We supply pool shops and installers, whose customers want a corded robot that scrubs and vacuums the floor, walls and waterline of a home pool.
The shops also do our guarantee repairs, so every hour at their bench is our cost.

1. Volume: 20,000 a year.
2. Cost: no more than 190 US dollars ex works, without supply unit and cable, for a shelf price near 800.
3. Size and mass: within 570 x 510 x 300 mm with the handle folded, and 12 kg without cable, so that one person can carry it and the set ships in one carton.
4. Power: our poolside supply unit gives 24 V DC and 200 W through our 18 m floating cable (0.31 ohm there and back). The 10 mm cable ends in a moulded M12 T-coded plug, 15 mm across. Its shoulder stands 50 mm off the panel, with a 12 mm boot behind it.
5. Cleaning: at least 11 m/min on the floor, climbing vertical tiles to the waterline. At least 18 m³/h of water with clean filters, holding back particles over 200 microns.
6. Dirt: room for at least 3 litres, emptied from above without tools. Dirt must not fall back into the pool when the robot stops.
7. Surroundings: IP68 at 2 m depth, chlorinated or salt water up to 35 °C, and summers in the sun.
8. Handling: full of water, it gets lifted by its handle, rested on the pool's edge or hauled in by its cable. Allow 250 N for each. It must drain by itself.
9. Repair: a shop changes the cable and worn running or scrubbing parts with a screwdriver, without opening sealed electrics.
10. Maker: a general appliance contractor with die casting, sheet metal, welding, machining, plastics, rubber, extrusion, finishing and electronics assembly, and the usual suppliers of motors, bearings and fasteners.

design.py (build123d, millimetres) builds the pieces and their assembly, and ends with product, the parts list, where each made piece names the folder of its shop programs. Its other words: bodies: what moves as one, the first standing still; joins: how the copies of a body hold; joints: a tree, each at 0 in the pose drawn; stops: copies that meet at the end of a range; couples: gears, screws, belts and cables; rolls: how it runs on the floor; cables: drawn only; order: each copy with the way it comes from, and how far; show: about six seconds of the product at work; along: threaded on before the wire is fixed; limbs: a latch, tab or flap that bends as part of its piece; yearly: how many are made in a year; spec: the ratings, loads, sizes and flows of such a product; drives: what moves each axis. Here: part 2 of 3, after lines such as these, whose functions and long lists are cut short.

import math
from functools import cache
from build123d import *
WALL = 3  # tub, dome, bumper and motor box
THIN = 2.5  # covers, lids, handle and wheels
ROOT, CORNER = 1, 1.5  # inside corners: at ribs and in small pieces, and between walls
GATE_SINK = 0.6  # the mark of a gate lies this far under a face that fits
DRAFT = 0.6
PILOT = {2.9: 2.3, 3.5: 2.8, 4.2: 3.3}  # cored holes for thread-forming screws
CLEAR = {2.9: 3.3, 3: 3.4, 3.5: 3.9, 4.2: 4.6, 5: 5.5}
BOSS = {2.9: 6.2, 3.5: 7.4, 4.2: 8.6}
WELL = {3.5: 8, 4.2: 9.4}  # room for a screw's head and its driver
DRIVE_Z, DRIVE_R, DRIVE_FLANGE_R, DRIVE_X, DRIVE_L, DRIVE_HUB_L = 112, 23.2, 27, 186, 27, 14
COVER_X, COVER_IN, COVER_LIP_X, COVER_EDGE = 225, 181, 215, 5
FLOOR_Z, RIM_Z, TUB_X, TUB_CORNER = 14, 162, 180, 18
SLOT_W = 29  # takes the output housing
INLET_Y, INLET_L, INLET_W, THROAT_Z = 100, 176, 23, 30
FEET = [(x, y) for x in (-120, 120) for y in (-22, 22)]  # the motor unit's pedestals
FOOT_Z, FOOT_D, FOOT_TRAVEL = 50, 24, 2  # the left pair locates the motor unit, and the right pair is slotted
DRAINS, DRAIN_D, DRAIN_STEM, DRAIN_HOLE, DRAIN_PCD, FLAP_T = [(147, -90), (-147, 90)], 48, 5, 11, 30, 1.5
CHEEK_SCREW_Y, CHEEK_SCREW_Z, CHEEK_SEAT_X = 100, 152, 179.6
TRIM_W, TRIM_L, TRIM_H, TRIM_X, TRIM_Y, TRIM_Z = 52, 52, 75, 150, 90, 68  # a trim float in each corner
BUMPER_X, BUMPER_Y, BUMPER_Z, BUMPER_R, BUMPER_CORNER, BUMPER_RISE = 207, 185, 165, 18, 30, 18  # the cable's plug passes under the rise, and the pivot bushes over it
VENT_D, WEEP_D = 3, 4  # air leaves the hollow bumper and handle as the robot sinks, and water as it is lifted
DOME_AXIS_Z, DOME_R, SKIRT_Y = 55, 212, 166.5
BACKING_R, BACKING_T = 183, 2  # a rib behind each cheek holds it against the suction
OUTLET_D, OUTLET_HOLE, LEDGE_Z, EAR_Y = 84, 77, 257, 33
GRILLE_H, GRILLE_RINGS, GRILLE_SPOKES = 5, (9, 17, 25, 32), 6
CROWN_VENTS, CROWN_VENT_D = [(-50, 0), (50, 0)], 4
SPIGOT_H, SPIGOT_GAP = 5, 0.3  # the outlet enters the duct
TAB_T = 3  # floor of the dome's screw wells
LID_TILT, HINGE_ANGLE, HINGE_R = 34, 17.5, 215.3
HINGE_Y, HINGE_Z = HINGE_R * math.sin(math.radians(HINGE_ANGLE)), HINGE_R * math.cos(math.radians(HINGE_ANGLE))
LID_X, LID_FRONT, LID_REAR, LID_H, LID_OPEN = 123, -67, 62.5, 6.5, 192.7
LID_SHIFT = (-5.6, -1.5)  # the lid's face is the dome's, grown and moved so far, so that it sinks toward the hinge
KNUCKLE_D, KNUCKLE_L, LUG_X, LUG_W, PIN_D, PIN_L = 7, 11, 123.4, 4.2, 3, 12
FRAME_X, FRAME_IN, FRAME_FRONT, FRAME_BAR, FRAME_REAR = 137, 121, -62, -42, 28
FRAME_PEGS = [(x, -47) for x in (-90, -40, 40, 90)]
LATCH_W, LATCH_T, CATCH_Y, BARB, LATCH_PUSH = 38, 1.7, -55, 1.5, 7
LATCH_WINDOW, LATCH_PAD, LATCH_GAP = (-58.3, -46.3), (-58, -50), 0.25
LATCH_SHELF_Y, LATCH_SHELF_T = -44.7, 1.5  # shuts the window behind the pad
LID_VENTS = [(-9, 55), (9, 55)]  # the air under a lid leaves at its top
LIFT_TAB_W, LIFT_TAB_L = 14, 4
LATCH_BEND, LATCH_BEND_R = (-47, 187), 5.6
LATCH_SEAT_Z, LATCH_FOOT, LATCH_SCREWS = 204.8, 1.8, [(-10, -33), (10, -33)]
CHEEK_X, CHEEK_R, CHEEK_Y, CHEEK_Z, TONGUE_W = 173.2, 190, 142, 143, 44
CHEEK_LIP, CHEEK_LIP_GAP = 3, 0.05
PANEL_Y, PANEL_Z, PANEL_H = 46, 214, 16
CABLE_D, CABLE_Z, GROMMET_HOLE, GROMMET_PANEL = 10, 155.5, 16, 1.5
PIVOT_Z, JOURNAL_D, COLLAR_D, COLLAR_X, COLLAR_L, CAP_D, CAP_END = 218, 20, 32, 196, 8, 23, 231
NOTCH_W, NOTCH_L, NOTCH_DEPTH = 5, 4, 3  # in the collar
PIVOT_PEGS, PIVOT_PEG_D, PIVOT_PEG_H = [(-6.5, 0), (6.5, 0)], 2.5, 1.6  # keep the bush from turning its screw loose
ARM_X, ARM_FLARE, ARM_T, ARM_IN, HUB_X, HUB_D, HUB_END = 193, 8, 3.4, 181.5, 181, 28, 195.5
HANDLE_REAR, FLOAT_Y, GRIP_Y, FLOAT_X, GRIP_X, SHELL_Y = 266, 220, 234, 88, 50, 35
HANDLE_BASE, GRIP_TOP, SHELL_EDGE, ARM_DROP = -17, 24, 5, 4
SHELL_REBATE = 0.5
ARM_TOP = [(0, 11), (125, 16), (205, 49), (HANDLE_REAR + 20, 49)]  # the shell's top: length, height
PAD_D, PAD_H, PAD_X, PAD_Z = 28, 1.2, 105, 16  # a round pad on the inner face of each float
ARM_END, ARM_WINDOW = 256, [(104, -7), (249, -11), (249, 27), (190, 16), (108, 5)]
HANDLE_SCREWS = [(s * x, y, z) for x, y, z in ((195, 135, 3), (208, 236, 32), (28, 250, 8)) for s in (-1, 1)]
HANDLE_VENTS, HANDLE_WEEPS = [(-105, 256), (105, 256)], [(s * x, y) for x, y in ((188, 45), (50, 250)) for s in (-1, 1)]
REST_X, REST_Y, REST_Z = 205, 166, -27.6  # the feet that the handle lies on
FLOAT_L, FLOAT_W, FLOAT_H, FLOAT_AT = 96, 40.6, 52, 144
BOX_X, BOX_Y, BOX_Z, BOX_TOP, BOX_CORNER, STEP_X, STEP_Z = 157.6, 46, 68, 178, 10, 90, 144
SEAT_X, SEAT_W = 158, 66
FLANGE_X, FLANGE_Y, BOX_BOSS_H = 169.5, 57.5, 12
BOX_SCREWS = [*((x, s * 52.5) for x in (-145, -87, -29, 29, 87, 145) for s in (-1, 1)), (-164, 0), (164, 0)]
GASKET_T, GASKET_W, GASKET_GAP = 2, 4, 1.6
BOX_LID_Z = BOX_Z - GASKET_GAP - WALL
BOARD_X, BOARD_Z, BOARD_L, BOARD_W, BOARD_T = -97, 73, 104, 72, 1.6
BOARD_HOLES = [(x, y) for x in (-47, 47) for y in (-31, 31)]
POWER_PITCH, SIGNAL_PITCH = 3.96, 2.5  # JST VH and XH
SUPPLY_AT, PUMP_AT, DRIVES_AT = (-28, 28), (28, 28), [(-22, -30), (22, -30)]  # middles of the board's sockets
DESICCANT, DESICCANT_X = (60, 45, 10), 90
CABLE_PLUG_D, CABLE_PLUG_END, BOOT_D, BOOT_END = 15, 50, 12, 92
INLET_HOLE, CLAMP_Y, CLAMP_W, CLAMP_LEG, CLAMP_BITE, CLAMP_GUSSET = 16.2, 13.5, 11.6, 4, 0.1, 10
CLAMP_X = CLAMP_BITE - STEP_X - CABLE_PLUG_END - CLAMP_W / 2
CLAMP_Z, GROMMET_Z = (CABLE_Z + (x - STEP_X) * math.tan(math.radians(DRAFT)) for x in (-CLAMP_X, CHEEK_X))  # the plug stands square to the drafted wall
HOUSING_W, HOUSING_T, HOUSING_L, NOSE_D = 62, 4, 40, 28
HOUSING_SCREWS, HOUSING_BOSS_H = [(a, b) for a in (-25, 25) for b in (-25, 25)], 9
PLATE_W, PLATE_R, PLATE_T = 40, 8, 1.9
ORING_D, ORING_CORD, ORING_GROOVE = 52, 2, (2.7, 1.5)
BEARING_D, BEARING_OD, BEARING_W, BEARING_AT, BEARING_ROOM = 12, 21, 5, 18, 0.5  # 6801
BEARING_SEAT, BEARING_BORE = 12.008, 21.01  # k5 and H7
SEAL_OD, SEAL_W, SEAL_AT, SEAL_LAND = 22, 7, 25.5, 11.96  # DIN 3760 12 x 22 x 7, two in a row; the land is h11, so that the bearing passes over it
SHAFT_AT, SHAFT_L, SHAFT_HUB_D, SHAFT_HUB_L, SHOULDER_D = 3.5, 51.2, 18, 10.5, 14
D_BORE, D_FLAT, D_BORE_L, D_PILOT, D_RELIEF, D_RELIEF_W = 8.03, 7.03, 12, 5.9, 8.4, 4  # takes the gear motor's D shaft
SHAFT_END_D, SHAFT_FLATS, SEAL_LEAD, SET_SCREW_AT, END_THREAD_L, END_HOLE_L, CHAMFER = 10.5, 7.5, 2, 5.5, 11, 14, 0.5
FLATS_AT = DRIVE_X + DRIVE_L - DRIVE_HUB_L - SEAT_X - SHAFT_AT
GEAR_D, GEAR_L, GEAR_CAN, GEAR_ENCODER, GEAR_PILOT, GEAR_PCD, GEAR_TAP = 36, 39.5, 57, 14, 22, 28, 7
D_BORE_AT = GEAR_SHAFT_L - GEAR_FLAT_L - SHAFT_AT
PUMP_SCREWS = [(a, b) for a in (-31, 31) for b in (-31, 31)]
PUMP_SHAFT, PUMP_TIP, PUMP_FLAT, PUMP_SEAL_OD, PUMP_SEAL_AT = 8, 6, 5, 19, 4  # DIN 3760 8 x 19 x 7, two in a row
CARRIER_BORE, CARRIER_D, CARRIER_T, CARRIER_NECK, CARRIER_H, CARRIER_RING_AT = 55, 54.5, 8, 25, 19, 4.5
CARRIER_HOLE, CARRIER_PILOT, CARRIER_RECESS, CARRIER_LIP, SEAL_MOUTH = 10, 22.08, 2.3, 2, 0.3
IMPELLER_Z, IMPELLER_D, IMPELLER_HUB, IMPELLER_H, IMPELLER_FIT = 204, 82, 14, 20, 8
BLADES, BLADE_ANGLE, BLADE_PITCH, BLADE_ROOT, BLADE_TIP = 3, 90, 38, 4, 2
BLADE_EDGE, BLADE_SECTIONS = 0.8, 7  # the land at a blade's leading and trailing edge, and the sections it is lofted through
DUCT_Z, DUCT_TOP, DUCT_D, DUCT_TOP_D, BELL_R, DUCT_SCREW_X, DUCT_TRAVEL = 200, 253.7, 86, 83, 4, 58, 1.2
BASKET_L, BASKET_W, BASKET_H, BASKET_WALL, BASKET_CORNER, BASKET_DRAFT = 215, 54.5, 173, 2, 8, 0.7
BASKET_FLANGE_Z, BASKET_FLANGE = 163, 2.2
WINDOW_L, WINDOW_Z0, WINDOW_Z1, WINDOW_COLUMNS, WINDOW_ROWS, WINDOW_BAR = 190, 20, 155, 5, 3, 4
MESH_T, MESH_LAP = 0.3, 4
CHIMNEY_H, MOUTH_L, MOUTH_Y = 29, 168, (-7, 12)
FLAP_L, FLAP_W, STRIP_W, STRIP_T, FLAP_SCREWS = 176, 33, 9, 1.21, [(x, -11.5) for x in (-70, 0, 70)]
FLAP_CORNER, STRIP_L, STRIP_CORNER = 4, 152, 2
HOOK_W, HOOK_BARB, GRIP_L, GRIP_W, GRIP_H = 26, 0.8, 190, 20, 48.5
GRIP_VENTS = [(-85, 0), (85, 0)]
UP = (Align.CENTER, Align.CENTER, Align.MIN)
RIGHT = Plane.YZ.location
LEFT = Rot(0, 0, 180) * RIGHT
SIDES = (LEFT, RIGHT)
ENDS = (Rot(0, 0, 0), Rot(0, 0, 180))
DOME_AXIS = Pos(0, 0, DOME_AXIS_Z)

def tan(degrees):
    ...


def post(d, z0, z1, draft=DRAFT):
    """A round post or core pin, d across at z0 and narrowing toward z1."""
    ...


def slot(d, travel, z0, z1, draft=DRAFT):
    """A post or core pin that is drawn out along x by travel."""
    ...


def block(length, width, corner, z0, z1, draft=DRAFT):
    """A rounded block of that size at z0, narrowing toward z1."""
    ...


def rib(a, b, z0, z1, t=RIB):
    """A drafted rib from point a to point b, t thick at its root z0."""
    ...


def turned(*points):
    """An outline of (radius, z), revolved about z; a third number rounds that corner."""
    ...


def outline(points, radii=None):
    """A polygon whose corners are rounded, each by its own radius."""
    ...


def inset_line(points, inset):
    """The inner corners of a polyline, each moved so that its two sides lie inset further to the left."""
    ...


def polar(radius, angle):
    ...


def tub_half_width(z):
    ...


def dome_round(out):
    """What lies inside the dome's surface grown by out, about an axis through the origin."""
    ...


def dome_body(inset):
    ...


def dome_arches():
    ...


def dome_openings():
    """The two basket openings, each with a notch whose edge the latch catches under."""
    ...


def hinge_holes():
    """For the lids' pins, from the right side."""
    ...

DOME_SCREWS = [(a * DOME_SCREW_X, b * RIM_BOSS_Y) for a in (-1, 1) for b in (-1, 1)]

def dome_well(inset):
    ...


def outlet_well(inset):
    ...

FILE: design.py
@cache
def make_dome():
    pin = (DOME_AXIS * Rot(LID_TILT, 0, 0) * Pos(0, HINGE_Y, HINGE_Z)).position
    ears = [(0, -EAR_Y), (0, EAR_Y)]
    backing = turned((BACKING_R, -BACKING_T), (BACKING_R, -1.1), (BACKING_R + 2, -0.3), (DOME_R, 0.2), (DOME_R, -BACKING_T - 0.5))
    ledge, spigot = LEDGE_Z - THIN, DUCT_TOP_D / 2 - SPIGOT_GAP
    with BuildPart() as room:
        add(dome_body(WALL))
        fillet([e for e in room.edges() if abs(e.center().Y) > SKIRT_Y - 2 * WALL and e.center().Z > BUMPER_Z + 1], WALL)
    with BuildPart() as wells:
        with Locations(*DOME_SCREWS):
            add(dome_well(0))
        for x, y in DOME_SCREWS:
            add(rib((x, y), (x, math.copysign(SKIRT_Y, y)), 200, BUMPER_Z + 2, 2.4))
        add(dome_body(WALL / 2), mode=Mode.INTERSECT)
    with BuildPart() as inside:
        add(outlet_well(0))
        with Locations(*(side * Pos(0, DOME_AXIS_Z, CHEEK_X) for side in SIDES)):
            add(backing)
        split(bisect_by=Plane.XY.offset(BUMPER_Z))
        add(dome_body(WALL / 2), mode=Mode.INTERSECT)
    with BuildPart() as lug:
        with BuildSketch(Plane.YZ):
            add(outline([(-KNUCKLE_D / 2 - 0.5, -7), (KNUCKLE_D + 1, -7 + 3), (KNUCKLE_D / 2 - 1, KNUCKLE_D / 2), (-KNUCKLE_D / 2 + 0.2, KNUCKLE_D / 2)], (0, 0, 3, 3)))
        extrude(amount=LUG_W / 2, both=True)
        add(block(LUG_W, 40, 1, -8, 5, 1), mode=Mode.INTERSECT)
    with BuildPart() as dome:
        add(dome_body(0))
        add(room.part, mode=Mode.SUBTRACT)
        add(inside.part)
        fillet([e for e in dome.edges(Select.NEW) if e.center().Z > BUMPER_Z + 1], ROOT / 2)  # a larger root would sink in the face
        add(wells.part)
        add(dome_arches(), mode=Mode.SUBTRACT)
        add(dome_openings(), mode=Mode.SUBTRACT)
        add(outlet_well(THIN), mode=Mode.SUBTRACT)
        with BuildSketch(Plane.XY.offset(LEDGE_Z - THIN)):
            Circle(OUTLET_HOLE / 2)
            with Locations((0, -EAR_Y - 5), (0, EAR_Y + 5)):
                SlotCenterToCenter(10, BOSS[2.9] + 1, rotation=90, mode=Mode.SUBTRACT)
        extrude(amount=THIN, mode=Mode.SUBTRACT)
        add(turned((OUTLET_HOLE / 2, ledge), (spigot, ledge), (spigot - 0.05, ledge - SPIGOT_H + 1.5), (spigot - 1, ledge - SPIGOT_H), (spigot - 2, ledge - SPIGOT_H)))
        with Locations(*CROWN_VENTS):
            add(post(CROWN_VENT_D, LEDGE_Z, DOME_AXIS_Z + DOME_R + 1, 0), mode=Mode.SUBTRACT)
        with Locations(*ears):
            add(post(BOSS[2.9], LEDGE_Z - THIN, LEDGE_Z - 8))
            add(post(PILOT[2.9], LEDGE_Z, LEDGE_Z - 8), mode=Mode.SUBTRACT)
        with Locations(*DOME_SCREWS):
            add(dome_well(2.2), mode=Mode.SUBTRACT)
            add(post(CLEAR[4.2], BUMPER_Z, BUMPER_Z + TAB_T, 0), mode=Mode.SUBTRACT)
        with Locations(*(end * Pos(s * (LUG_X + LUG_W / 2), pin.Y, pin.Z) for end in ENDS for s in (-1, 1))):
            add(lug.part)
        with Locations(*ENDS):
            add(hinge_holes(), mode=Mode.SUBTRACT)
    return dome.part


@cache
def make_grille():
    """Keeps fingers from the impeller."""
    ears = [(0, -EAR_Y), (0, EAR_Y)]
    rim = OUTLET_D / 2 - 0.3
    with BuildPart() as grille:
        add(turned((OUTLET_HOLE / 2, 0), (rim, 0), (rim - 0.1, GRILLE_H), (OUTLET_HOLE / 2 + 0.1, GRILLE_H)))
        for r in GRILLE_RINGS:
            add(turned((r - 0.7, 0), (r + 0.7, 0), (r + 0.6, GRILLE_H), (r - 0.6, GRILLE_H)))
        add(post(6, 0, GRILLE_H, 1))
        for k in range(GRILLE_SPOKES):
            add(rib(polar(2, 30 + 60 * k), polar(rim - 1, 30 + 60 * k), 0, GRILLE_H))
        with Locations(*ears):
            add(post(9.6, 0, GRILLE_H, 1))
            add(post(6.6, GRILLE_H, 2, 1), mode=Mode.SUBTRACT)
            add(post(CLEAR[2.9], 0, 2, 0), mode=Mode.SUBTRACT)
        add(post(3, GRILLE_H, 2, 1), mode=Mode.SUBTRACT)
        split(bisect_by=Plane((rim - GATE_SINK, 0, 0), z_dir=(1, 0, tan(1))), keep=Keep.BOTTOM)  # a flat for the gate
    return grille.part


# ---------------------------------------------------------------- lids


def lid_round(out):
    """What lies inside the lid's face grown by out."""
    return Pos(0, *LID_SHIFT) * dome_round(LID_H + out)


def lid_prism(half, front, rear, corner):
    """A drafted prism through the lid, of that size at the height of its rim."""
    return Pos(0, (front + rear) / 2) * block(2 * half + 0.2, rear - front + 0.2, corner, 190, 230)


def lid_inside(y):
    """The height of the lid's inner face, at its middle."""
    return math.sqrt((DOME_R + LID_H - THIN) ** 2 - (y - LID_SHIFT[0]) ** 2) + LID_SHIFT[1]


def latch_window():
    return Pos(0, sum(LATCH_WINDOW) / 2) * block(LATCH_W + 2 * LATCH_GAP + 0.3, LATCH_WINDOW[1] - LATCH_WINDOW[0] + 0.2, 0.5, 222, 206.5)


def knuckle_holes():
    """Right through, so that the pin can be driven out."""
    with BuildPart() as hole:
        with Locations(Pos(0, HINGE_Y, HINGE_Z) * Rot(0, 90, 0)):
            add(post(PIN_D + 0.25, LID_X - KNUCKLE_L - 0.1, 2 * LID_X, 0))
    return hole.part


@cache
def make_lid():
    with BuildPart() as room:
        add(lid_round(-THIN))
        add(lid_prism(LID_X - THIN, LID_FRONT + THIN, LID_REAR - THIN, 1.5), mode=Mode.INTERSECT)
    with BuildPart() as knuckle:
        with BuildSketch(Plane.YZ):
            Circle(KNUCKLE_D / 2)
            add(outline([(0, -KNUCKLE_D / 2), (0, KNUCKLE_D / 2 - 0.8), (-8, 2), (-8, 0)]))
        extrude(amount=KNUCKLE_L / 2, both=True)
    with BuildPart() as tab:  # for a finger, under the latch
        add(lid_round(0))
        add(lid_prism(LIFT_TAB_W / 2, LID_FRONT - LIFT_TAB_L, LID_FRONT + 2, 1.5), mode=Mode.INTERSECT)
        add(lid_round(-THIN), mode=Mode.SUBTRACT)
    with BuildPart() as lid:
        add(lid_round(0))
        add(lid_prism(LID_X, LID_FRONT, LID_REAR, 4), mode=Mode.INTERSECT)
        add(dome_round(0.03), mode=Mode.SUBTRACT)
        add(room.part, mode=Mode.SUBTRACT)
        add(tab.part)
        with Locations(*LID_VENTS):
            add(post(VENT_D, 205, 220, 0), mode=Mode.SUBTRACT)
        with Locations(*((s * (LID_X - KNUCKLE_L / 2), HINGE_Y, HINGE_Z) for s in (-1, 1))):
            add(knuckle.part)
        add([knuckle_holes(), knuckle_holes().mirror(Plane.YZ)], mode=Mode.SUBTRACT)
        add(latch_window(), mode=Mode.SUBTRACT)
        with Locations(*LATCH_SCREWS):
            add(post(BOSS[2.9], LATCH_SEAT_Z - 0.06, 214, -DRAFT))
            add(post(PILOT[2.9], LATCH_SEAT_Z - 1, 213.2), mode=Mode.SUBTRACT)
        with Locations(*FRAME_PEGS):
            add(post(3.1, 205, 220, 0), mode=Mode.SUBTRACT)
    return lid.part


def frame_room():
    with BuildPart() as room:
        add(lid_round(0))
        add(lid_prism(FRAME_X - THIN, FRAME_FRONT - 10, FRAME_REAR - THIN, 2), mode=Mode.INTERSECT)
    return room.part


@cache
def make_lid_frame():
    """A U that stiffens the lid and surrounds its latch."""
    with BuildPart() as pegs:
        with Locations(*FRAME_PEGS):
            add(post(3, 214.6, 210.5, 1))
    with BuildPart() as frame:
        add(lid_round(THIN))
        add(lid_prism(FRAME_X, FRAME_FRONT, FRAME_REAR, 5), mode=Mode.INTERSECT)
        add(dome_round(0.5), mode=Mode.SUBTRACT)
        add(frame_room(), mode=Mode.SUBTRACT)
        with BuildPart(mode=Mode.SUBTRACT):  # the lid passes under the ends of the arms
            add(lid_round(0))
            add(lid_prism(LID_X + 0.5, 0, LID_REAR, 2), mode=Mode.INTERSECT)
        add(Pos(0, FRAME_BAR + 50) * block(2 * FRAME_IN, 100, 5, 225, 195), mode=Mode.SUBTRACT)
        add([latch_window(), Pos(0, 5) * latch_window()], mode=Mode.SUBTRACT)
        add(pegs.part)
    return frame.part


@cache
def make_latch():
    """A spring U. Its barb catches under the dome; pushing the pad toward the crown lets it go. Drawn with its section in x, y."""
    (y, z), r, t = LATCH_BEND, LATCH_BEND_R, LATCH_T
    leg, catch = CATCH_Y + 0.4, math.sqrt((DOME_R - WALL) ** 2 - CATCH_Y**2) - 0.15
    foot = LATCH_SCREWS[0][1] + 6
    front, rear = LATCH_PAD
    shelf = [(at, lid_inside(at) - LATCH_GAP - down) for at, down in ((leg + t, LATCH_SHELF_T), (LATCH_SHELF_Y, LATCH_SHELF_T), (LATCH_SHELF_Y, 0), (leg + t, 0))]
    pad = [(leg + t, 212.5), (rear, 213.4), (rear, 217.6), (rear - 1.6, 217.6), (rear - 2.2, 215.2), (front, 213.6), (front, 211.8), (leg, 212.2)]
    barb = [(leg, catch), (CATCH_Y - BARB, catch - 0.45), (CATCH_Y - BARB, catch - 1.2), (leg + 0.6, catch - 6)]
    fixed = [(y + r, z), (y + r, LATCH_SEAT_Z - LATCH_FOOT), (foot, LATCH_SEAT_Z - LATCH_FOOT), (foot, LATCH_SEAT_Z), (y + r - t, LATCH_SEAT_Z), (y + r - t, z)]
    free = [(y - r + t, z), (leg + t, catch), *shelf, *pad, *barb, (y - r, z)]
    with BuildPart() as latch:
        for across, less in ((0, 0), (LATCH_W / 2, LATCH_W / 2 * tan(0.52))):
            with BuildSketch(Plane.XY.offset(across)):
                with BuildLine():
                    a, b = (inset_line([(p[0][0], z - 1), *p, (p[-1][0], z - 1)], less) for p in (fixed, free))
                    Polyline(a)
                    ThreePointArc(a[-1], (y, z - r + t - less), b[0])
                    Polyline(b)
                    ThreePointArc(b[-1], (y, z - r + less), a[0])
                make_face()
        loft(ruled=True)
        mirror(about=Plane.XY)
        add(latch_holes(), mode=Mode.SUBTRACT)
    return latch.part


def latch_holes():
    with BuildPart() as holes:
        with Locations(*(Pos(y, 0, x) * Rot(-90, 0, 0) for x, y in LATCH_SCREWS)):
            add(post(CLEAR[2.9], LATCH_SEAT_Z - 3, LATCH_SEAT_Z + 80, 0))
    return holes.part


# ---------------------------------------------------------------- cheeks and handle


@cache
def make_cheek():
    """Carries the handle down into the tub, and shuts the pump's suction chamber: a lip all round lies on the tub and the dome. In the side frame."""
    outer = CHEEK_X + WALL
    screws = [(-CHEEK_SCREW_Y, CHEEK_SCREW_Z), (CHEEK_SCREW_Y, CHEEK_SCREW_Z)]
    with BuildSketch() as plate:
        with Locations((0, DOME_AXIS_Z)):
            Circle(CHEEK_R)
        add(outline([(-CHEEK_Y, 260), (-CHEEK_Y, CHEEK_Z), (-TONGUE_W / 2, CHEEK_Z), (-TONGUE_W / 2, DRIVE_Z), (TONGUE_W / 2, DRIVE_Z), (TONGUE_W / 2, CHEEK_Z), (CHEEK_Y, CHEEK_Z), (CHEEK_Y, 260)], (0, 5, 8, 0, 0, 8, 5, 0)), mode=Mode.INTERSECT)
        with Locations((0, DRIVE_Z)):
            Circle(SLOT_W / 2, mode=Mode.SUBTRACT)
    with BuildPart() as hull:  # the room between the tub's side walls, and above them the dome's
        with BuildSketch(Plane.YZ):
            add(outline([(FLOOR_Z, 0), *((z, tub_half_width(z) - WALL - CHEEK_LIP_GAP) for z in (FLOOR_Z, BUMPER_Z)), (BUMPER_Z, 0)]))
        extrude(amount=BUMPER_Y, both=True)
        with Locations(RIGHT.inverse()):
            add(dome_body(WALL + CHEEK_LIP_GAP))
    with BuildPart() as lip:
        with BuildSketch(Plane.XY.offset(outer)):
            add(plate.sketch)
            add(offset(plate.sketch, amount=-CHEEK_LIP, mode=Mode.PRIVATE), mode=Mode.SUBTRACT)
        extrude(amount=WALL)
        add(hull.part, mode=Mode.INTERSECT)
    with BuildPart() as cheek:
        with BuildSketch(Plane.XY.offset(CHEEK_X)):
            add(plate.sketch)
        extrude(amount=WALL)
        add(lip.part)
        with Locations((0, PANEL_Z)):  # the raised panel round the pivot, with a tick beyond each end
            add(block(2 * PANEL_Y, PANEL_H, 4, outer, outer + 2.5))
            add(block(2 * PANEL_Y - 4, PANEL_H - 4, 2, outer + 2.5, outer), mode=Mode.SUBTRACT)
            for s in (-1, 1):
                add(rib((s * (PANEL_Y + 7), -6), (s * (PANEL_Y + 7), 2), outer, outer + 2))
                add(rib((s * PANEL_Y * 0.6, -PANEL_H / 2 + 1), (s * PANEL_Y * 0.6, PANEL_H / 2 - 1), outer, outer + 2))
        for s in (-1, 1):
            add(rib((0, PIVOT_Z), (s * CHEEK_SCREW_Y, CHEEK_SCREW_Z), CHEEK_X, CHEEK_X - 6, 1.8))
        with Locations((0, PIVOT_Z)):
            add(post(JOURNAL_D + 4.6, outer, HUB_X - 0.5))
            add(post(JOURNAL_D + 0.3, HUB_X - 0.5, outer, 1), mode=Mode.SUBTRACT)
            add(post(12, CHEEK_X, CHEEK_X - 7))
            add(post(6, outer, CHEEK_X - 7, 0), mode=Mode.SUBTRACT)  # for an M5 heat-set insert
            with Locations(*PIVOT_PEGS):
                add(post(PIVOT_PEG_D, outer, outer + PIVOT_PEG_H, 2))
        with Locations(*screws):
            add(post(BOSS[4.2], CHEEK_X, CHEEK_X - 11))
            add(post(BOSS[4.2], outer, tub_half_width(CHEEK_SCREW_Z) - WALL - 0.03, 0))
            add(post(PILOT[4.2], TUB_X, CHEEK_X - 11), mode=Mode.SUBTRACT)
        with Locations((0, GROMMET_Z)):
            add(post(GROMMET_HOLE, CHEEK_X, outer, 0), mode=Mode.SUBTRACT)
            add(post(GROMMET_HOLE + 6, outer, CHEEK_X + GROMMET_PANEL, 0), mode=Mode.SUBTRACT)
    return cheek.part


def collar_notches():
    collar = COLLAR_X - CHEEK_X - WALL
    with BuildPart() as notches:
        with PolarLocations(COLLAR_D / 2, 2):
            add(block(2 * NOTCH_DEPTH, NOTCH_W, 0.5, collar, collar + NOTCH_L, 3))
    return notches.part


def make_pivot_bush():
    """The handle's journal and its collar, from the cheek's face outward."""
    collar, r, spigot = COLLAR_X - CHEEK_X - WALL, JOURNAL_D / 2, CAP_D / 2 - 2
    with BuildPart() as bush:
        add(turned(
            (CLEAR[5] / 2, 0), (r - 0.7, 0), (r - 0.2, 0.5), (r, collar), (COLLAR_D / 2, collar), (COLLAR_D / 2 - 0.1, collar + COLLAR_L - 1), (COLLAR_D / 2 - 1, collar + COLLAR_L),
            (COLLAR_D / 2 - 2.3, collar + COLLAR_L), (COLLAR_D / 2 - 2.4, collar + THIN), (spigot + 0.04, collar + THIN), (spigot - 0.06, collar + 13.5), (spigot - 0.5, collar + 14),
            (r - 2.4, collar + 14), (r - 2.7, WALL), (CLEAR[5] / 2, WALL)))
        with Locations(*PIVOT_PEGS):
            add(post(PIVOT_PEG_D + 0.25, 0, PIVOT_PEG_H + 0.25, 2), mode=Mode.SUBTRACT)
        add(collar_notches(), mode=Mode.SUBTRACT)
    return bush.part


def make_pivot_cap():
    """Rubber, stretched 3% on to the bush, over its screw."""
    length, r = CAP_END - COLLAR_X - THIN, CAP_D / 2
    with BuildPart() as cap:
        add(post(CAP_D, 0, length))
        fillet(cap.edges().sort_by(Axis.Z)[-1], 2.5)
        add(turned((0, 0), (r - 1.6, 0), (r - 2.25, 0.7), (r - 2.25 - (length - 2.7) * tan(0.52), length - 2), (0, length - 2)), mode=Mode.SUBTRACT)
    return cap.part


def arm_x(y):
    """The outer face of an arm."""
    return ARM_X + y * tan(ARM_FLARE)


@cache
def handle_plan(inset):
    gap = ARM_T + 0.3
    half = [(GRIP_X, GRIP_Y), (FLOAT_X, FLOAT_Y), (ARM_IN, FLOAT_Y), (ARM_IN, SHELL_Y), (arm_x(SHELL_Y) - gap, SHELL_Y), (arm_x(HANDLE_REAR) - gap, HANDLE_REAR)]
    radii = [30, 30, 70, 0, 0, 10]
    with BuildSketch() as plan:
        add(outline(half + [(-x, y) for x, y in half[::-1]], radii + radii[::-1]))
        if inset:
            offset(amount=-inset, kind=Kind.INTERSECTION)
    return plan.sketch


def handle_side(drop):
    """The arms' upper edge, lowered by drop, as a prism along x."""
    with BuildPart() as side:
        with BuildSketch(Plane.YZ):
            add(outline([(ARM_TOP[0][0], -60), *ARM_TOP, (ARM_TOP[-1][0], -60)], (0, 0, 120, 50)))
            if drop:
                offset(amount=-drop, kind=Kind.INTERSECTION)
        extrude(amount=COVER_X + 20, both=True)
    return side.part


@cache
def handle_body(inset):
    seat, top = HANDLE_BASE + THIN, ARM_TOP[-1][1]
    with BuildPart() as body:
        with BuildSketch(Plane.XY.offset(seat - bool(inset))):
            add(handle_plan(inset))
        extrude(amount=top - seat + 5, taper=0.8)
        add(handle_side(inset), mode=Mode.INTERSECT)
        with BuildSketch(Plane.XZ.offset(-FLOAT_Y + 3)):  # the grip lies lower than the floats
            x = FLOAT_X - 6
            dip = [(GRIP_X - 6, GRIP_TOP), (x, top), (x + 12, top), (x + 12, top + 20)]
            add(outline(dip + [(-a, b) for a, b in dip[::-1]], (20, 20, 0, 0, 0, 0, 20, 20)))
            if inset:
                offset(amount=inset, kind=Kind.INTERSECTION)
        extrude(amount=-60, mode=Mode.SUBTRACT)
        upper = [f for f in body.faces() if f.normal_at().Z > 0.5]
        sides = [f for f in body.faces() if abs(f.normal_at().Z) < 0.1 and f.center().Y > SHELL_Y + 5]
        fillet([e for f in upper for e in f.edges() if any(e in g.edges() for g in sides)], SHELL_EDGE - inset)
    return body.part


def handle_pads(inset):
    """The round pads run down to the rim, so that they draw out of the mould"""
    r, down = PAD_D / 2 - inset, HANDLE_BASE - PAD_Z
    with BuildPart() as pads:
        with BuildSketch(Plane.XZ.offset(-FLOAT_Y - 2 * THIN)):
            with Locations((-PAD_X, PAD_Z), (PAD_X, PAD_Z)):
                Circle(r)
                add(outline([(-r, 0), (-r - 0.5, down), (r + 0.5, down), (r, 0)]))
        extrude(amount=3 * THIN)
        with Locations((0, -PAD_H)):
            add(handle_body(inset), mode=Mode.INTERSECT)
    return pads.part


@cache
def make_handle_shell():
    with BuildPart() as bosses:
        for x, y, z in HANDLE_SCREWS:
            with Locations((x, y)):
                add(post(BOSS[3.5], z, z + 25, -DRAFT))
        add(handle_body(THIN / 2), mode=Mode.INTERSECT)
        with Locations(*HANDLE_SCREWS):
            add(post(PILOT[3.5], 0, 13), mode=Mode.SUBTRACT)
    with BuildPart() as shell:
        add(handle_body(0))
        add(handle_pads(0))
        add([handle_body(THIN), handle_pads(THIN)], mode=Mode.SUBTRACT)
        add(bosses.part)
        with BuildPart(mode=Mode.SUBTRACT):  # a rebate along each arm clears the fillet at its root
            with BuildSketch(Plane.XY.offset(HANDLE_BASE)):
                add(outline([(arm_x(y) - out, y) for y, out in ((0, ARM_T + ROOT), (0, 0), (ARM_END, 0), (ARM_END, ARM_T + ROOT))]))
                mirror(about=Plane.YZ)
            extrude(amount=THIN + SHELL_REBATE)
        with Locations(*HANDLE_VENTS):
            add(post(VENT_D, 0, ARM_TOP[-1][1] + 1, 0), mode=Mode.SUBTRACT)
    return shell.part


def handle_pedestal(z, inset):
    return post(WELL[3.5] + 2 * (2.2 - inset) - 0.4, z + 1.5 if not inset else z - THIN * inset / 2.2, HANDLE_BASE + (-1 if inset else 1), -DRAFT)


def handle_rest(inset):
    """A hollow foot that lies on the bumper when the handle is laid back."""
    return post(14 - 1.6 * inset, HANDLE_BASE + (THIN + 1 if inset else 1), REST_Z + inset, 10)


def arm_holes():
    """The right arm's window and the bore of its hub."""
    with BuildPart() as holes:
        with BuildSketch(Plane.YZ.offset(ARM_X)):
            add(outline(ARM_WINDOW, (4, 3, 3, 60, 4)))
        extrude(amount=80)
        with BuildSketch():  # it begins just inside the slanting wall
            add(outline([(0, 0), (arm_x(0) - ARM_T - 0.2, 0), (arm_x(ARM_END) - ARM_T - 0.2, ARM_END), (0, ARM_END)]))
        extrude(amount=80, both=True, mode=Mode.SUBTRACT)
        add(Rot(0, 90, 0) * post(JOURNAL_D + 0.3, HUB_X - 1, HUB_X + 100, -0.5))
    return holes.part


def arm_wall(inset=0):
    """The right arm's side wall, before its edge is cut."""
    y0, lean = HUB_D / 2 - 3, 70 * tan(DRAFT)
    with BuildPart() as wall:
        for z, less in ((HANDLE_BASE, inset), (HANDLE_BASE + 70, lean + inset)):
            with BuildSketch(Plane.XY.offset(z)):
                add(outline([(arm_x(y0) - ARM_T + less, y0 + 2 * less), (arm_x(y0) - less, y0 + 2 * less), (arm_x(ARM_END) - less, ARM_END - 2 * less), (arm_x(ARM_END) - ARM_T + less, ARM_END - 2 * less)]))
        loft(ruled=True)
    return wall.part


@cache
def make_handle_frame():
    """Base plate, arms and hubs in one, about the pivot."""
    with BuildPart() as arm:
        add(arm_wall())
        add(handle_side(ARM_DROP), mode=Mode.INTERSECT)
        with BuildSketch(Plane.XY.offset(HANDLE_BASE)):
            y0 = HUB_D / 2 + 2
            add(outline([(ARM_IN + 1, y0), (arm_x(y0) - 1, y0), (arm_x(ARM_END - 1) - 1, ARM_END - 1), (arm_x(ARM_END) - 20, ARM_END - 1), (ARM_IN + 1, SHELL_Y + 20)]))
        extrude(amount=THIN)
        fillet(arm.edges(Select.NEW).group_by(Axis.Z)[-1].sort_by(SortBy.LENGTH)[-1], ROOT)
        add(Rot(0, 90, 0) * post(HUB_D, HUB_X, HUB_END, 0))
        add(arm_holes(), mode=Mode.SUBTRACT)
    with BuildPart() as frame:
        with BuildSketch(Plane.XY.offset(HANDLE_BASE)):
            add(handle_plan(0))
        extrude(amount=THIN)
        add([arm.part, arm.part.mirror(Plane.YZ)])
        add([Pos(x, y) * handle_pedestal(z, 0) for x, y, z in HANDLE_SCREWS])
        fillet(frame.edges(Select.NEW), ROOT)
        for x, y, z in HANDLE_SCREWS:
            with Locations((x, y)):
                add(handle_pedestal(z, 2.2), mode=Mode.SUBTRACT)
                add(post(BOSS[3.5] + 0.6, z + 1.5, z, 8), mode=Mode.SUBTRACT)
                add(post(CLEAR[3.5], z, z - WALL, 0), mode=Mode.SUBTRACT)
        with Locations((-REST_X, REST_Y), (REST_X, REST_Y)):
            add(handle_rest(0))
            add(handle_rest(THIN), mode=Mode.SUBTRACT)
        with Locations(*HANDLE_WEEPS):
            add(post(WEEP_D, HANDLE_BASE, HANDLE_BASE + THIN, 0), mode=Mode.SUBTRACT)
    return frame.part


def make_float():
    """Closed-cell foam, glued into each corner of the handle."""
    with BuildPart() as foam:
        Box(FLOAT_W, FLOAT_H, FLOAT_L)
    return foam.part


def make_trim_float():
    """Closed-cell foam, dropped into its pocket and kept there by the cheek. The four leave about 4 N of weight in water, which the jet's 8 N
    holds on a wall."""
    with BuildPart() as foam:
        Box(TRIM_W, TRIM_L, TRIM_H, align=UP)
    return foam.part


# ---------------------------------------------------------------- motor unit


@cache
def box_body(inset):
    """The motor box, mouth down: a shoulder over each gear motor and a tower over the pump motor."""
    x = STEP_X + (CABLE_Z - STEP_Z) * tan(DRAFT) - inset
    half = [(BOX_X + 5, BOX_Z - 5), (BOX_X + 5, STEP_Z - inset), (x + inset * tan(DRAFT), STEP_Z - inset), (x - (BOX_TOP - STEP_Z - inset) * tan(DRAFT), BOX_TOP - inset)]
    radii = [0, 0, 0.5 + inset / 2, 5 - inset]
    with BuildPart() as body:
        add(block(2 * (BOX_X - inset), 2 * (BOX_Y - inset), BOX_CORNER - inset, BOX_Z - bool(inset), BOX_TOP + 1))
        with BuildSketch(Plane.XZ):
            add(outline(half + [(-a, b) for a, b in half[::-1]], radii + radii[::-1]))
        extrude(amount=BOX_Y + 5, both=True, mode=Mode.INTERSECT)
        fillet(body.edges(Select.NEW), CORNER + WALL - inset)
    return body.part


def box_motor_hole():
    """In the side frame: the gear motor goes in through it."""
    return Pos(0, DRIVE_Z) * post(GEAR_D + 1, SEAT_X + 1, SEAT_X - 8, 0)


def box_inlet_hole():
    """In the side frame, for the M16 x 1.5 thread of the power inlet."""
    return Pos(0, CABLE_Z) * post(INLET_HOLE, STEP_X - WALL - 2, BOX_X + 80, 0)


@cache
def make_motor_box():
    with BuildPart() as seat:  # a flat seat and four bosses for an output housing
        with Locations((0, (BOX_Z + STEP_Z) / 2)):
            add(block(SEAT_W, STEP_Z - BOX_Z - 2, 2, BOX_X - WALL, SEAT_X, 0))
        with Locations(*((a, DRIVE_Z + b) for a, b in HOUSING_SCREWS)):
            add(post(BOSS[3.5], SEAT_X, SEAT_X + HOUSING_BOSS_H))
    with BuildPart() as box:
        add(box_body(0))
        add(block(2 * FLANGE_X, 2 * FLANGE_Y, 14, BOX_Z, BOX_Z + WALL))
        fillet(box.edges(Select.NEW).group_by(Axis.Z)[-1], CORNER)
        with Locations(*BOX_SCREWS):
            add(post(BOSS[3.5], BOX_Z + WALL, BOX_Z + BOX_BOSS_H))
        for x, y in BOX_SCREWS[:-2]:
            add(rib((x, y), (x, math.copysign(BOX_Y - 2, y)), BOX_Z + WALL, BOX_Z + BOX_BOSS_H - 1))
        with Locations(*SIDES):
            add(seat.part)
        with Locations(*(side * Pos(a, DRIVE_Z + b) for side in SIDES for a, b in HOUSING_SCREWS)):
            add(post(PILOT[3.5], SEAT_X + HOUSING_BOSS_H, SEAT_X - 2.2), mode=Mode.SUBTRACT)
        add(box_body(WALL), mode=Mode.SUBTRACT)
        add([*(side * box_motor_hole() for side in SIDES), LEFT * box_inlet_hole()], mode=Mode.SUBTRACT)
        with Locations(*BOX_SCREWS):
            add(post(PILOT[3.5], BOX_Z, BOX_Z + BOX_BOSS_H), mode=Mode.SUBTRACT)
        r, top = CARRIER_BORE / 2, CARRIER_T + THIN
        with Locations((0, 0, BOX_TOP - WALL)):  # a collar for the seal carrier, whose lip presses it on the pump motor
            add(post(CARRIER_BORE + 2 * WALL, WALL - 1, top))
            fillet(box.edges(Select.NEW), CORNER)
            add(turned((0, 0), (r + 0.7, 0), (r + 0.03, 1.6), (r - 0.03, CARRIER_T), (r - CARRIER_LIP, CARRIER_T), (r - CARRIER_LIP, top), (0, top)), mode=Mode.SUBTRACT)
        with Locations(*PUMP_SCREWS):
            add(post(BOSS[4.2], BOX_TOP, BOX_TOP + 12))
            add(post(PILOT[4.2], BOX_TOP - WALL, BOX_TOP + 10), mode=Mode.SUBTRACT)
        with Locations((-DUCT_SCREW_X, 0), (DUCT_SCREW_X, 0)):
            add(post(BOSS[3.5], DUCT_Z, BOX_TOP, -DRAFT))
            add(post(PILOT[3.5], DUCT_Z, BOX_TOP, 0.5), mode=Mode.SUBTRACT)
        with Locations((CLAMP_X, -CLAMP_Y), (CLAMP_X, CLAMP_Y)):
            add(post(BOSS[3.5], STEP_Z, CLAMP_Z))
            add(rib((-CLAMP_GUSSET, 0), (CLAMP_GUSSET, 0), STEP_Z - 2, CLAMP_Z - CLAMP_LEG - 0.5, 2))
            add(post(PILOT[3.5], CLAMP_Z, STEP_Z), mode=Mode.SUBTRACT)
    return box.part


@cache
def make_box_lid():
    top = BOX_LID_Z + WALL
    lip_x, lip_y = BOX_X - WALL - 0.3, BOX_Y - WALL - 0.3
    with BuildPart() as lid:
        add(block(2 * FLANGE_X, 2 * FLANGE_Y, 14, top, BOX_LID_Z))
        add(block(2 * lip_x, 2 * lip_y, BOX_CORNER - WALL, top, BOX_Z + 3, 1))
        add(block(2 * lip_x - 4, 2 * lip_y - 4, BOX_CORNER - WALL - 2, BOX_Z + 3, top, 1), mode=Mode.SUBTRACT)
        with Locations(*BOX_SCREWS):  # pads set the gasket's squeeze
            add(post(BOSS[3.5], top, BOX_Z))
            add(post(CLEAR[3.5], BOX_LID_Z, BOX_Z, 0), mode=Mode.SUBTRACT)
        with Locations((DESICCANT_X, 0)):  # a pocket that the desiccant bag is pushed into
            add(block(DESICCANT[0] + 1.5, DESICCANT[1] + 1.5, 5.5, top, top + 7))
            add(block(DESICCANT[0] - 2, DESICCANT[1] - 2, 3.8, top + 7, top), mode=Mode.SUBTRACT)
        for y in (-44, 44):
            add(rib((-BOX_X, y), (BOX_X, y), BOX_LID_Z, BOX_LID_Z - 6, 1.8))
        for x in (FEET[0][0], -40, 40, FEET[-1][0]):  # these end short, so that no air stays between the ribs
            add(rib((x, -38), (x, 38), BOX_LID_Z, BOX_LID_Z - 6, 1.8))
        with Locations(*FEET):
            add(post(BOSS[4.2], FOOT_Z - 0.8, BOX_LID_Z, -DRAFT))
            add(post(PILOT[4.2], FOOT_Z - 0.8, BOX_LID_Z + 0.6), mode=Mode.SUBTRACT)
        with Locations(*((BOARD_X + x, y) for x, y in BOARD_HOLES)):
            add(post(BOSS[2.9], top, BOARD_Z))
            add(post(PILOT[2.9], BOARD_Z, BOX_LID_Z + 1.2), mode=Mode.SUBTRACT)
    return lid.part


def make_box_gasket():
    x, y, r = BOX_X - WALL, BOX_Y - WALL, BOX_CORNER - WALL
    with BuildPart() as gasket:
        with BuildSketch():
            RectangleRounded(2 * (x + GASKET_W), 2 * (y + GASKET_W), r + GASKET_W)
            RectangleRounded(2 * x, 2 * y, r, mode=Mode.SUBTRACT)
        extrude(amount=GASKET_T)
    return gasket.part


def make_cable_clamp():
    """A fork that drops over the boot and presses on the plug's shoulder, so that the box's two gusseted posts take a pull on the cable off the inlet."""
    r = BOOT_D / 2 + 0.1
    with BuildPart() as clamp:
        with BuildSketch(Plane.YZ):
            Circle(r + WALL)
            with Locations((0, THIN)):
                Rectangle(2 * CLAMP_Y + 2 * CLAMP_W, THIN + CLAMP_LEG, align=(Align.CENTER, Align.MAX))
            Circle(r, mode=Mode.SUBTRACT)
            add(outline([(-r, 0), (-r - 0.6, -2 * r), (r + 0.6, -2 * r), (r, 0)]), mode=Mode.SUBTRACT)
        extrude(amount=CLAMP_W, both=True)
        add(block(CLAMP_W, 2 * CLAMP_Y + CLAMP_W, 5, -CLAMP_LEG, r + 2 * WALL), mode=Mode.INTERSECT)
        with Locations((0, -CLAMP_Y), (0, CLAMP_Y)):
            add(post(BOSS[3.5] + 0.2, -CLAMP_LEG, 0, 1.5), mode=Mode.SUBTRACT)
            add(post(CLEAR[3.5], 0, THIN, 0), mode=Mode.SUBTRACT)
    return clamp.part


def make_seal_carrier():
    """Sits on the pump motor's pilot and face, on heat paste. It holds two lip seals with grease between them,
    and its wet top takes the motor's 32 W of loss to the water: the can stays some 30 K warmer than the pool."""
    r, neck, seal, pilot, hole = CARRIER_D / 2, CARRIER_NECK / 2, PUMP_SEAL_OD / 2, CARRIER_PILOT / 2, CARRIER_HOLE / 2
    low, high = (CARRIER_RING_AT + s * ORING_GROOVE[0] / 2 for s in (-1, 1))
    with BuildPart() as carrier:
        add(turned((0, 0), (r, 0), (r, CARRIER_T - CHAMFER), (r - CHAMFER, CARRIER_T), (neck, CARRIER_T), (neck, CARRIER_H - CHAMFER), (neck - CHAMFER, CARRIER_H), (0, CARRIER_H)))
        add(turned((ORING_D / 2, low), (r, low), (r, high), (ORING_D / 2, high)), mode=Mode.SUBTRACT)
        add(turned(
            (0, 0), (pilot + CHAMFER, 0), (pilot, CHAMFER), (pilot, CARRIER_RECESS), (hole, CARRIER_RECESS), (hole, PUMP_SEAL_AT), (seal, PUMP_SEAL_AT),
            (seal, CARRIER_H - 1), (seal + SEAL_MOUTH, CARRIER_H), (0, CARRIER_H)), mode=Mode.SUBTRACT)
    return carrier.part


def make_motor_plate():
    """Screwed to the gear motor's face, and keyed by its square into the output housing."""
    with BuildPart() as plate:
        with BuildSketch():
            RectangleRounded(PLATE_W, PLATE_W, PLATE_R)
            Circle(GEAR_PILOT / 2 + 0.05, mode=Mode.SUBTRACT)
            with PolarLocations(GEAR_PCD / 2, 4, 45):
                Circle(CLEAR[3] / 2, mode=Mode.SUBTRACT)
        extrude(amount=PLATE_T)
    return plate.part

@cache
def make_output_housing():
    """Slides over the output shaft's bearing, holds its two seals, and shuts the box's end on an O-ring."""
    nose, bearing, seal, floor = NOSE_D / 2, BEARING_BORE / 2, SEAL_OD / 2, BEARING_AT + BEARING_W + BEARING_ROOM
    groove, (width, depth) = (ORING_D + ORING_CORD) / 2, ORING_GROOVE
    with BuildPart() as housing:
        add(block(HOUSING_W, HOUSING_W, 6, 0, HOUSING_T, 1))
        add(turned((0, HOUSING_T), (20.6, HOUSING_T), (20.4, 6.6), (nose + 0.3, 9.5, 3), (nose - 0.05, HOUSING_L), (0, HOUSING_L)))
        with Locations(*HOUSING_SCREWS):
            add(post(BOSS[3.5] + 4, HOUSING_T, HOUSING_BOSS_H + THIN, 1))
            add(post(BOSS[3.5] + 0.25, 0, HOUSING_BOSS_H), mode=Mode.SUBTRACT)
            add(post(CLEAR[3.5], 0, HOUSING_BOSS_H + THIN, 0), mode=Mode.SUBTRACT)
        add(block(PLATE_W + 0.2, PLATE_W + 0.2, PLATE_R, 0, PLATE_T, 0), mode=Mode.SUBTRACT)
        add(turned((groove - width / 2, 0), (groove + width / 2, 0), (groove + width / 2, depth), (groove - width / 2, depth)), mode=Mode.SUBTRACT)
        add(turned(
            (0, 0), (17.6, 0), (17.5, 4.8, ROOT), (bearing + 0.6, 6.5, ROOT), (bearing + 0.4, BEARING_AT - 0.8), (bearing, BEARING_AT), (bearing, floor), (9, floor),
            (9, SEAL_AT), (seal - 2 * SEAL_W * tan(DRAFT), SEAL_AT), (seal, HOUSING_L - 0.5), (seal + 0.3, HOUSING_L), (0, HOUSING_L)), mode=Mode.SUBTRACT)
    return housing.part


# Radius and height of the output shaft's outside, from the end that sits on the gear motor
SHAFT_PROFILE = [
    (SHAFT_HUB_D / 2 - CHAMFER, 0), (SHAFT_HUB_D / 2, CHAMFER), (SHAFT_HUB_D / 2, SHAFT_HUB_L - CHAMFER), (SHAFT_HUB_D / 2 - CHAMFER, SHAFT_HUB_L), (SHOULDER_D / 2, SHAFT_HUB_L),
    (SHOULDER_D / 2, BEARING_AT - SHAFT_AT), (BEARING_SEAT / 2, BEARING_AT - SHAFT_AT), (BEARING_SEAT / 2, BEARING_AT + BEARING_W - SHAFT_AT),
    (SEAL_LAND / 2, SEAL_AT - SHAFT_AT), (SEAL_LAND / 2, FLATS_AT - SEAL_LEAD), (SHAFT_END_D / 2, FLATS_AT), (SHAFT_END_D / 2, SHAFT_L - CHAMFER), (SHAFT_END_D / 2 - CHAMFER, SHAFT_L),
]


@cache
def make_output_shaft():
    """A D bore takes the torque, at 120 MPa, and stops on the end of the gear motor's flat; the set screw only keeps it there.
    The seals' land is plunge-ground and hard-chromed, and the wheel's flats lie on a thinner end, so that they can't cut a lip."""
    mouth, pilot, relief = D_RELIEF / 2, D_PILOT / 2, D_BORE_AT + D_BORE_L
    with BuildPart() as shaft:
        add(turned((0, 0), *SHAFT_PROFILE, (0, SHAFT_L)))
        add(turned(
            (0, 0), (mouth + CHAMFER, 0), (mouth, CHAMFER), (mouth, D_BORE_AT), (pilot, D_BORE_AT), (pilot, relief), (mouth, relief), (mouth, relief + D_RELIEF_W),
            (pilot, relief + D_RELIEF_W), (pilot, relief + D_RELIEF_W + 1), (0, relief + D_RELIEF_W + 1 + pilot / tan(59))), mode=Mode.SUBTRACT)
        with BuildSketch(Plane.XY.offset(D_BORE_AT)):
            Circle(D_BORE / 2)
            with Locations((D_FLAT, 0)):
                Rectangle(D_BORE, D_BORE, mode=Mode.SUBTRACT)
        extrude(amount=D_BORE_L, mode=Mode.SUBTRACT)
        end = SHAFT_L - END_HOLE_L
        add(turned((0, SHAFT_L), (2, SHAFT_L), (2, SHAFT_L - END_THREAD_L), (1.65, SHAFT_L - END_THREAD_L), (1.65, end), (0, end - 1.65 / tan(59))), mode=Mode.SUBTRACT)  # M4
        add(Pos(0, 0, SET_SCREW_AT) * Rot(0, 90, 0) * post(4, 0, SHAFT_HUB_D, 0), mode=Mode.SUBTRACT)  # M4
        with Locations((SHAFT_FLATS / 2 + 2, 0, FLATS_AT), (-SHAFT_FLATS / 2 - 2, 0, FLATS_AT)):
            Box(4, BEARING_D, SHAFT_L, align=UP, mode=Mode.SUBTRACT)
    return shaft.part


def helicoid(section, angle):
    """A section in the plane through z, wound clockwise through that angle at the blades' pitch."""
    with BuildPart() as body:
        with BuildLine():
            path = Helix(BLADE_PITCH, BLADE_PITCH * angle / 360, IMPELLER_D / 4, lefthand=True)
        with BuildSketch(Plane.XZ):
            add(outline(section))
        sweep(path=path, is_frenet=True)
    return body.part


BLADE_Z = (IMPELLER_H - BLADE_PITCH * BLADE_ANGLE / 360) / 2


@cache
def make_impeller():
    """Turns anticlockwise from above and throws the water up. Each blade is thickest in its middle, and thins to a land at both edges."""
    root, tip = IMPELLER_HUB / 2 - 1, IMPELLER_D / 2
    with BuildPart() as blade:
        for along in (k / (BLADE_SECTIONS - 1) for k in range(BLADE_SECTIONS)):
            angle = along * BLADE_ANGLE
            inner, outer = ((BLADE_EDGE + (t - BLADE_EDGE) * 4 * along * (1 - along)) / 2 for t in (BLADE_ROOT, BLADE_TIP))
            with BuildSketch(Plane(Pos(0, 0, BLADE_PITCH * angle / 360) * Rot(0, 0, -angle) * Plane.XZ.location)):
                add(outline([(root, -inner), (tip, -outer), (tip, outer), (root, inner)]))
        loft()
    with BuildPart() as heel:  # under a blade the hub's draft runs the other way
        add(helicoid([(root, -IMPELLER_H), (root + 3, -IMPELLER_H), (root + 3, 0), (root, 0)], BLADE_ANGLE))
        add(post(IMPELLER_HUB + 0.1, -BLADE_Z, IMPELLER_H, -1).rotate(Axis.Z, 15), mode=Mode.INTERSECT)
    with BuildPart() as impeller:
        add(post(IMPELLER_HUB, 0, IMPELLER_H, 1).rotate(Axis.Z, 15))
        with Locations((0, 0, BLADE_Z)), PolarLocations(0, BLADES):
            add(heel.part)
            add(blade.part)
        add(post(9.8, IMPELLER_H, IMPELLER_FIT, 1), mode=Mode.SUBTRACT)
        with BuildSketch():
            Circle(PUMP_TIP / 2 + 0.06)
            with Locations((PUMP_FLAT + 0.06, 0)):
                Rectangle(PUMP_TIP, PUMP_TIP, mode=Mode.SUBTRACT)
        extrude(amount=IMPELLER_FIT, mode=Mode.SUBTRACT)
        add(post(PUMP_TIP + 0.8, 0, 0.4, 45), mode=Mode.SUBTRACT)
    return impeller.part


@cache
def make_duct():
    """A bell mouth and a nozzle round the impeller, on two ears."""
    r, top, height = DUCT_D / 2, DUCT_TOP_D / 2, DUCT_TOP - DUCT_Z
    with BuildPart() as duct:
        with BuildSketch():
            Circle(r + BELL_R + 2)
            SlotCenterToCenter(2 * DUCT_SCREW_X, 13)
        extrude(amount=THIN)
        for x, travel in ((-DUCT_SCREW_X, 0), (DUCT_SCREW_X, DUCT_TRAVEL)):  # a round and a long socket set it on the box's posts
            with Locations((x, 0)):
                add(slot(BOSS[3.5] + 4, travel, 0, -2, 1))
                add(slot(BOSS[3.5] + 0.3, travel, -2, 0, 2), mode=Mode.SUBTRACT)
                add(slot(CLEAR[3.5], travel, 0, THIN, 0), mode=Mode.SUBTRACT)
        add(turned((0, 0), (r + BELL_R + 0.5, THIN), (r + 2.2, BELL_R + 2), (top + 2.2, height), (0, height)))
        with BuildSketch(Plane.XZ):
            add(outline([(0, 0), (r + BELL_R - 1, 0), (r, BELL_R - 1), (top, height), (0, height)], (0, 0, 4)))
        revolve(axis=Axis.Z, mode=Mode.SUBTRACT)
    return duct.part


def make_board():
    with BuildPart() as board:
        with BuildSketch():
            Rectangle(BOARD_L, BOARD_W)
            with Locations(*BOARD_HOLES):
                Circle(1.6, mode=Mode.SUBTRACT)
            for at, ways in ((SUPPLY_AT, 3), (PUMP_AT, 2)):
                with Locations(at), GridLocations(POWER_PITCH, 0, ways, 1):
                    Circle(0.85, mode=Mode.SUBTRACT)
        extrude(amount=BOARD_T)
    return board.part


# ---------------------------------------------------------------- baskets

BASKET_LEAN = tan(BASKET_DRAFT)
# The inner face of a long wall, where the mesh lies: x along it, y up it, z inward
MESH_PLANES = [end * Pos(0, BASKET_W / 2 - BASKET_WALL) * Rot(90 - BASKET_DRAFT, 0, 0) * Pos(0, (WINDOW_Z0 + WINDOW_Z1) / 2, -MESH_T) for end in ENDS]


def basket_block(z0, z1, out, draft=-BASKET_DRAFT):
    """A block that begins at z0 with the size that the basket has there, grown by out."""
    grown = out + z0 * BASKET_LEAN
    return block(BASKET_L + 2 * grown, BASKET_W + 2 * grown, BASKET_CORNER + grown, z0, z1, draft)


def chimney(inset):
    return block(INLET_L + 2 * (THIN + 0.3 + BASKET_WALL - inset), INLET_W + 2 * (THIN + 0.3 + BASKET_WALL - inset), 9.3 - inset, -0.5 if inset else 0.5, CHIMNEY_H - inset)


def make_mesh():
    """Woven polyester, 180 micron."""
    with BuildPart() as mesh:
        Box(WINDOW_L + 2 * MESH_LAP, WINDOW_Z1 - WINDOW_Z0 + 2 * MESH_LAP, MESH_T, align=UP)
    return mesh.part


@cache
def make_basket():
    wide, high = (WINDOW_L + WINDOW_BAR) / WINDOW_COLUMNS, (WINDOW_Z1 - WINDOW_Z0 + WINDOW_BAR) / WINDOW_ROWS
    with BuildPart() as basket:
        add(basket_block(0, BASKET_FLANGE_Z + 1, 0))
        add(basket_block(BASKET_FLANGE_Z, BASKET_FLANGE_Z + BASKET_WALL, BASKET_FLANGE, 0))
        add(basket_block(BASKET_FLANGE_Z + 1, BASKET_H, 0, BASKET_DRAFT))
        add(basket_block(BASKET_WALL, BASKET_H + 1, -BASKET_WALL), mode=Mode.SUBTRACT)
        with BuildSketch(*(Plane(p) for p in MESH_PLANES)):
            with GridLocations(wide, high, WINDOW_COLUMNS, WINDOW_ROWS):
                RectangleRounded(wide - WINDOW_BAR, high - WINDOW_BAR, 2)
        extrude(amount=-WALL, mode=Mode.SUBTRACT)
        with Locations(*MESH_PLANES):
            add(make_mesh(), mode=Mode.SUBTRACT)
        add(chimney(0))
        add(chimney(BASKET_WALL), mode=Mode.SUBTRACT)
        fillet(basket.faces().sort_by(Axis.Z)[0].inner_wires()[0].edges(), CORNER)  # leads on to the inlet, and clears its root
        with Locations(*FLAP_SCREWS):
            add(post(BOSS[2.9] + 0.4, CHIMNEY_H - 1, CHIMNEY_H - 9))
            add(post(PILOT[2.9], CHIMNEY_H, CHIMNEY_H - 9), mode=Mode.SUBTRACT)
        with Locations((0, sum(MOUTH_Y) / 2)):
            add(block(MOUTH_L, MOUTH_Y[1] - MOUTH_Y[0], 4, CHIMNEY_H, CHIMNEY_H - BASKET_WALL, 0), mode=Mode.SUBTRACT)
    return basket.part


HOOK_X = BASKET_L / 2 + BASKET_FLANGE_Z * BASKET_LEAN + BASKET_FLANGE + 0.2


def hook_window():
    """The steel that forms the right hook's barb comes through here; its three free sides lean 3.5 degrees."""
    top, tip = BASKET_H + BASKET_WALL + 1, BASKET_FLANGE_Z - 0.1
    with BuildPart() as window:
        for z in (tip, top):
            lean, draft = (z - tip) * tan(3.5), (z - tip) * tan(DRAFT)
            with BuildSketch(Plane.XY.offset(z)), Locations((HOOK_X + 0.05 + draft, 0)):
                Rectangle(1.4 + lean + draft, HOOK_W / 2 + 0.4 + 2 * lean, align=(Align.MAX, Align.CENTER))
        loft(ruled=True)
    return window.part


def grip_ridge(inset):
    with BuildPart() as ridge:
        add(block(GRIP_L - 2 * inset, GRIP_W - 2 * inset, 8 - inset, BASKET_H + (-1 if inset else 1), BASKET_H + GRIP_H - inset, 1))
        fillet(ridge.faces().sort_by(Axis.Z)[-1].edges(), 4 - inset)
    return ridge.part


@cache
def make_basket_cover():
    """Snaps over the basket's flange. Its ridge is the grip, and reaches up to the lid, which keeps the suction from lifting the basket off its inlet."""
    barb = BASKET_FLANGE_Z - 0.1
    with BuildPart() as hook:
        add(rib((HOOK_X + 0.8, -HOOK_W / 2), (HOOK_X + 0.8, HOOK_W / 2), BASKET_H + BASKET_WALL, barb - 4, 1.8))
        with BuildSketch(Plane.XZ):
            add(outline([(HOOK_X + 0.5, barb), (HOOK_X - 0.2 - HOOK_BARB, barb), (HOOK_X - 0.2 - HOOK_BARB, barb - 0.8), (HOOK_X + 0.5, barb - 3.8)]))
        extrude(amount=HOOK_W / 4, both=True)
    with BuildPart() as cover:
        add(basket_block(BASKET_H, BASKET_H + BASKET_WALL, BASKET_FLANGE + 0.3, 0))
        add(basket_block(BASKET_H, BASKET_H - 4, -BASKET_WALL - 0.25, 2))
        add(basket_block(BASKET_H - 4, BASKET_H, -BASKET_WALL - 1.7, 2), mode=Mode.SUBTRACT)
        add(grip_ridge(0))
        add(grip_ridge(BASKET_WALL), mode=Mode.SUBTRACT)
        with Locations(*GRIP_VENTS):  # the air of ridge and basket leaves here
            add(post(VENT_D, BASKET_H, BASKET_H + GRIP_H, 0), mode=Mode.SUBTRACT)
        with Locations(*ENDS):
            add(hook.part)
            add(hook_window(), mode=Mode.SUBTRACT)
    return cover.part


def make_inlet_flap():
    """The flow lifts it; it drops when the pump stops, and keeps the dirt in."""
    with BuildPart() as flap:
        with BuildSketch():
            RectangleRounded(FLAP_L, FLAP_W, FLAP_CORNER)
            with Locations(*FLAP_SCREWS):
                Circle(CLEAR[2.9] / 2, mode=Mode.SUBTRACT)
        extrude(amount=FLAP_T)
    return flap.part


def make_flap_strip():
    with BuildPart() as strip:
        with BuildSketch():
            RectangleRounded(STRIP_L, STRIP_W, STRIP_CORNER)
            with Locations(*((x, 0) for x, _ in FLAP_SCREWS)):
                Circle(CLEAR[2.9] / 2, mode=Mode.SUBTRACT)
        extrude(amount=STRIP_T)
    return strip.part


# ---------------------------------------------------------------- bought parts

PAN_HEADS = {2.9: (5.5, 2.4), 3: (5.6, 2.4), 3.5: (6.6, 2.9), 4: (8, 3.1), 4.2: (8, 3.5), 5: (9.5, 3.7)}
SEAL_RING = [(0.93, 0), (1, 0.1), (1, 0.9), (0.93, 1), (0.76, 1), (0.72, 0.95), (0.72, 0.28)]
SEAL_LIP = [(0.3, 0.28), (0.25, 0.42), (0.3, 0.56), (0.3, 0.76), (0.36, 0.8), (0.36, 0.88), (0.3, 0.95), (0.23, 0.95), (0, 0.72), (0.205, 0.28), (0.22, 0)]
# M12 x 1 power connector, T-coded (IEC 61076-2-111), in heights above the box's wall
INLET_THREAD, INLET_AF, INLET_NUT_AF, INLET_NUT_T, INLET_RING, INLET_HEX, INLET_TOP, INLET_REAR = 16, 20, 19, 4, 1, 5, 17, -9
COUPLING_D, COUPLING_AT = 12, 7


@cache
def make_screw(d, length):
    """Pan head with a cross recess; the sizes of PILOT form their own thread and have a point."""
    (head, high), r = PAN_HEADS[d], d / 2
    tip = [(0.2 * r, -length), (r, 0.8 * d - length)] if d in PILOT else [(0.77 * r, -length), (r, 0.12 * d - length)]
    with BuildPart() as screw:
        add(turned((0, -length), *tip, (r, 0), (head / 2, 0), (head / 2, 0.55 * high), (0.43 * head, 0.85 * high), (0.32 * head, high), (0, high)))
        with BuildSketch(Plane.XY.offset(high)):
            Rectangle(0.9 * d, 0.2 * d)
            Rectangle(0.2 * d, 0.9 * d)
        extrude(amount=-0.55 * high, mode=Mode.SUBTRACT)
    return screw.part


def make_set_screw():
    with BuildPart() as screw:
        add(turned((0, -5), (1.55, -5), (2, -4.5), (2, 0), (0, 0)))
        with BuildSketch():
            RegularPolygon(1, 6, major_radius=False)
        extrude(amount=-2, mode=Mode.SUBTRACT)
    return screw.part


def make_ring(bore, outside, z0, z1):
    """A washer, an insert or one ring of a bearing."""
    return turned((bore / 2, z0), (outside / 2, z0), (outside / 2, z1), (bore / 2, z1))


def make_pin():
    """Its grooved end bites into the dome's lug, and the lid turns on the plain end."""
    with BuildPart() as pin:
        Cylinder(PIN_D / 2, PIN_L, align=UP)
        chamfer(pin.edges().filter_by(GeomType.CIRCLE), 0.3)
    return pin.part


def make_o_ring():
    with BuildPart() as ring:
        Torus((ORING_D + ORING_CORD) / 2, ORING_CORD / 2)
    return ring.part
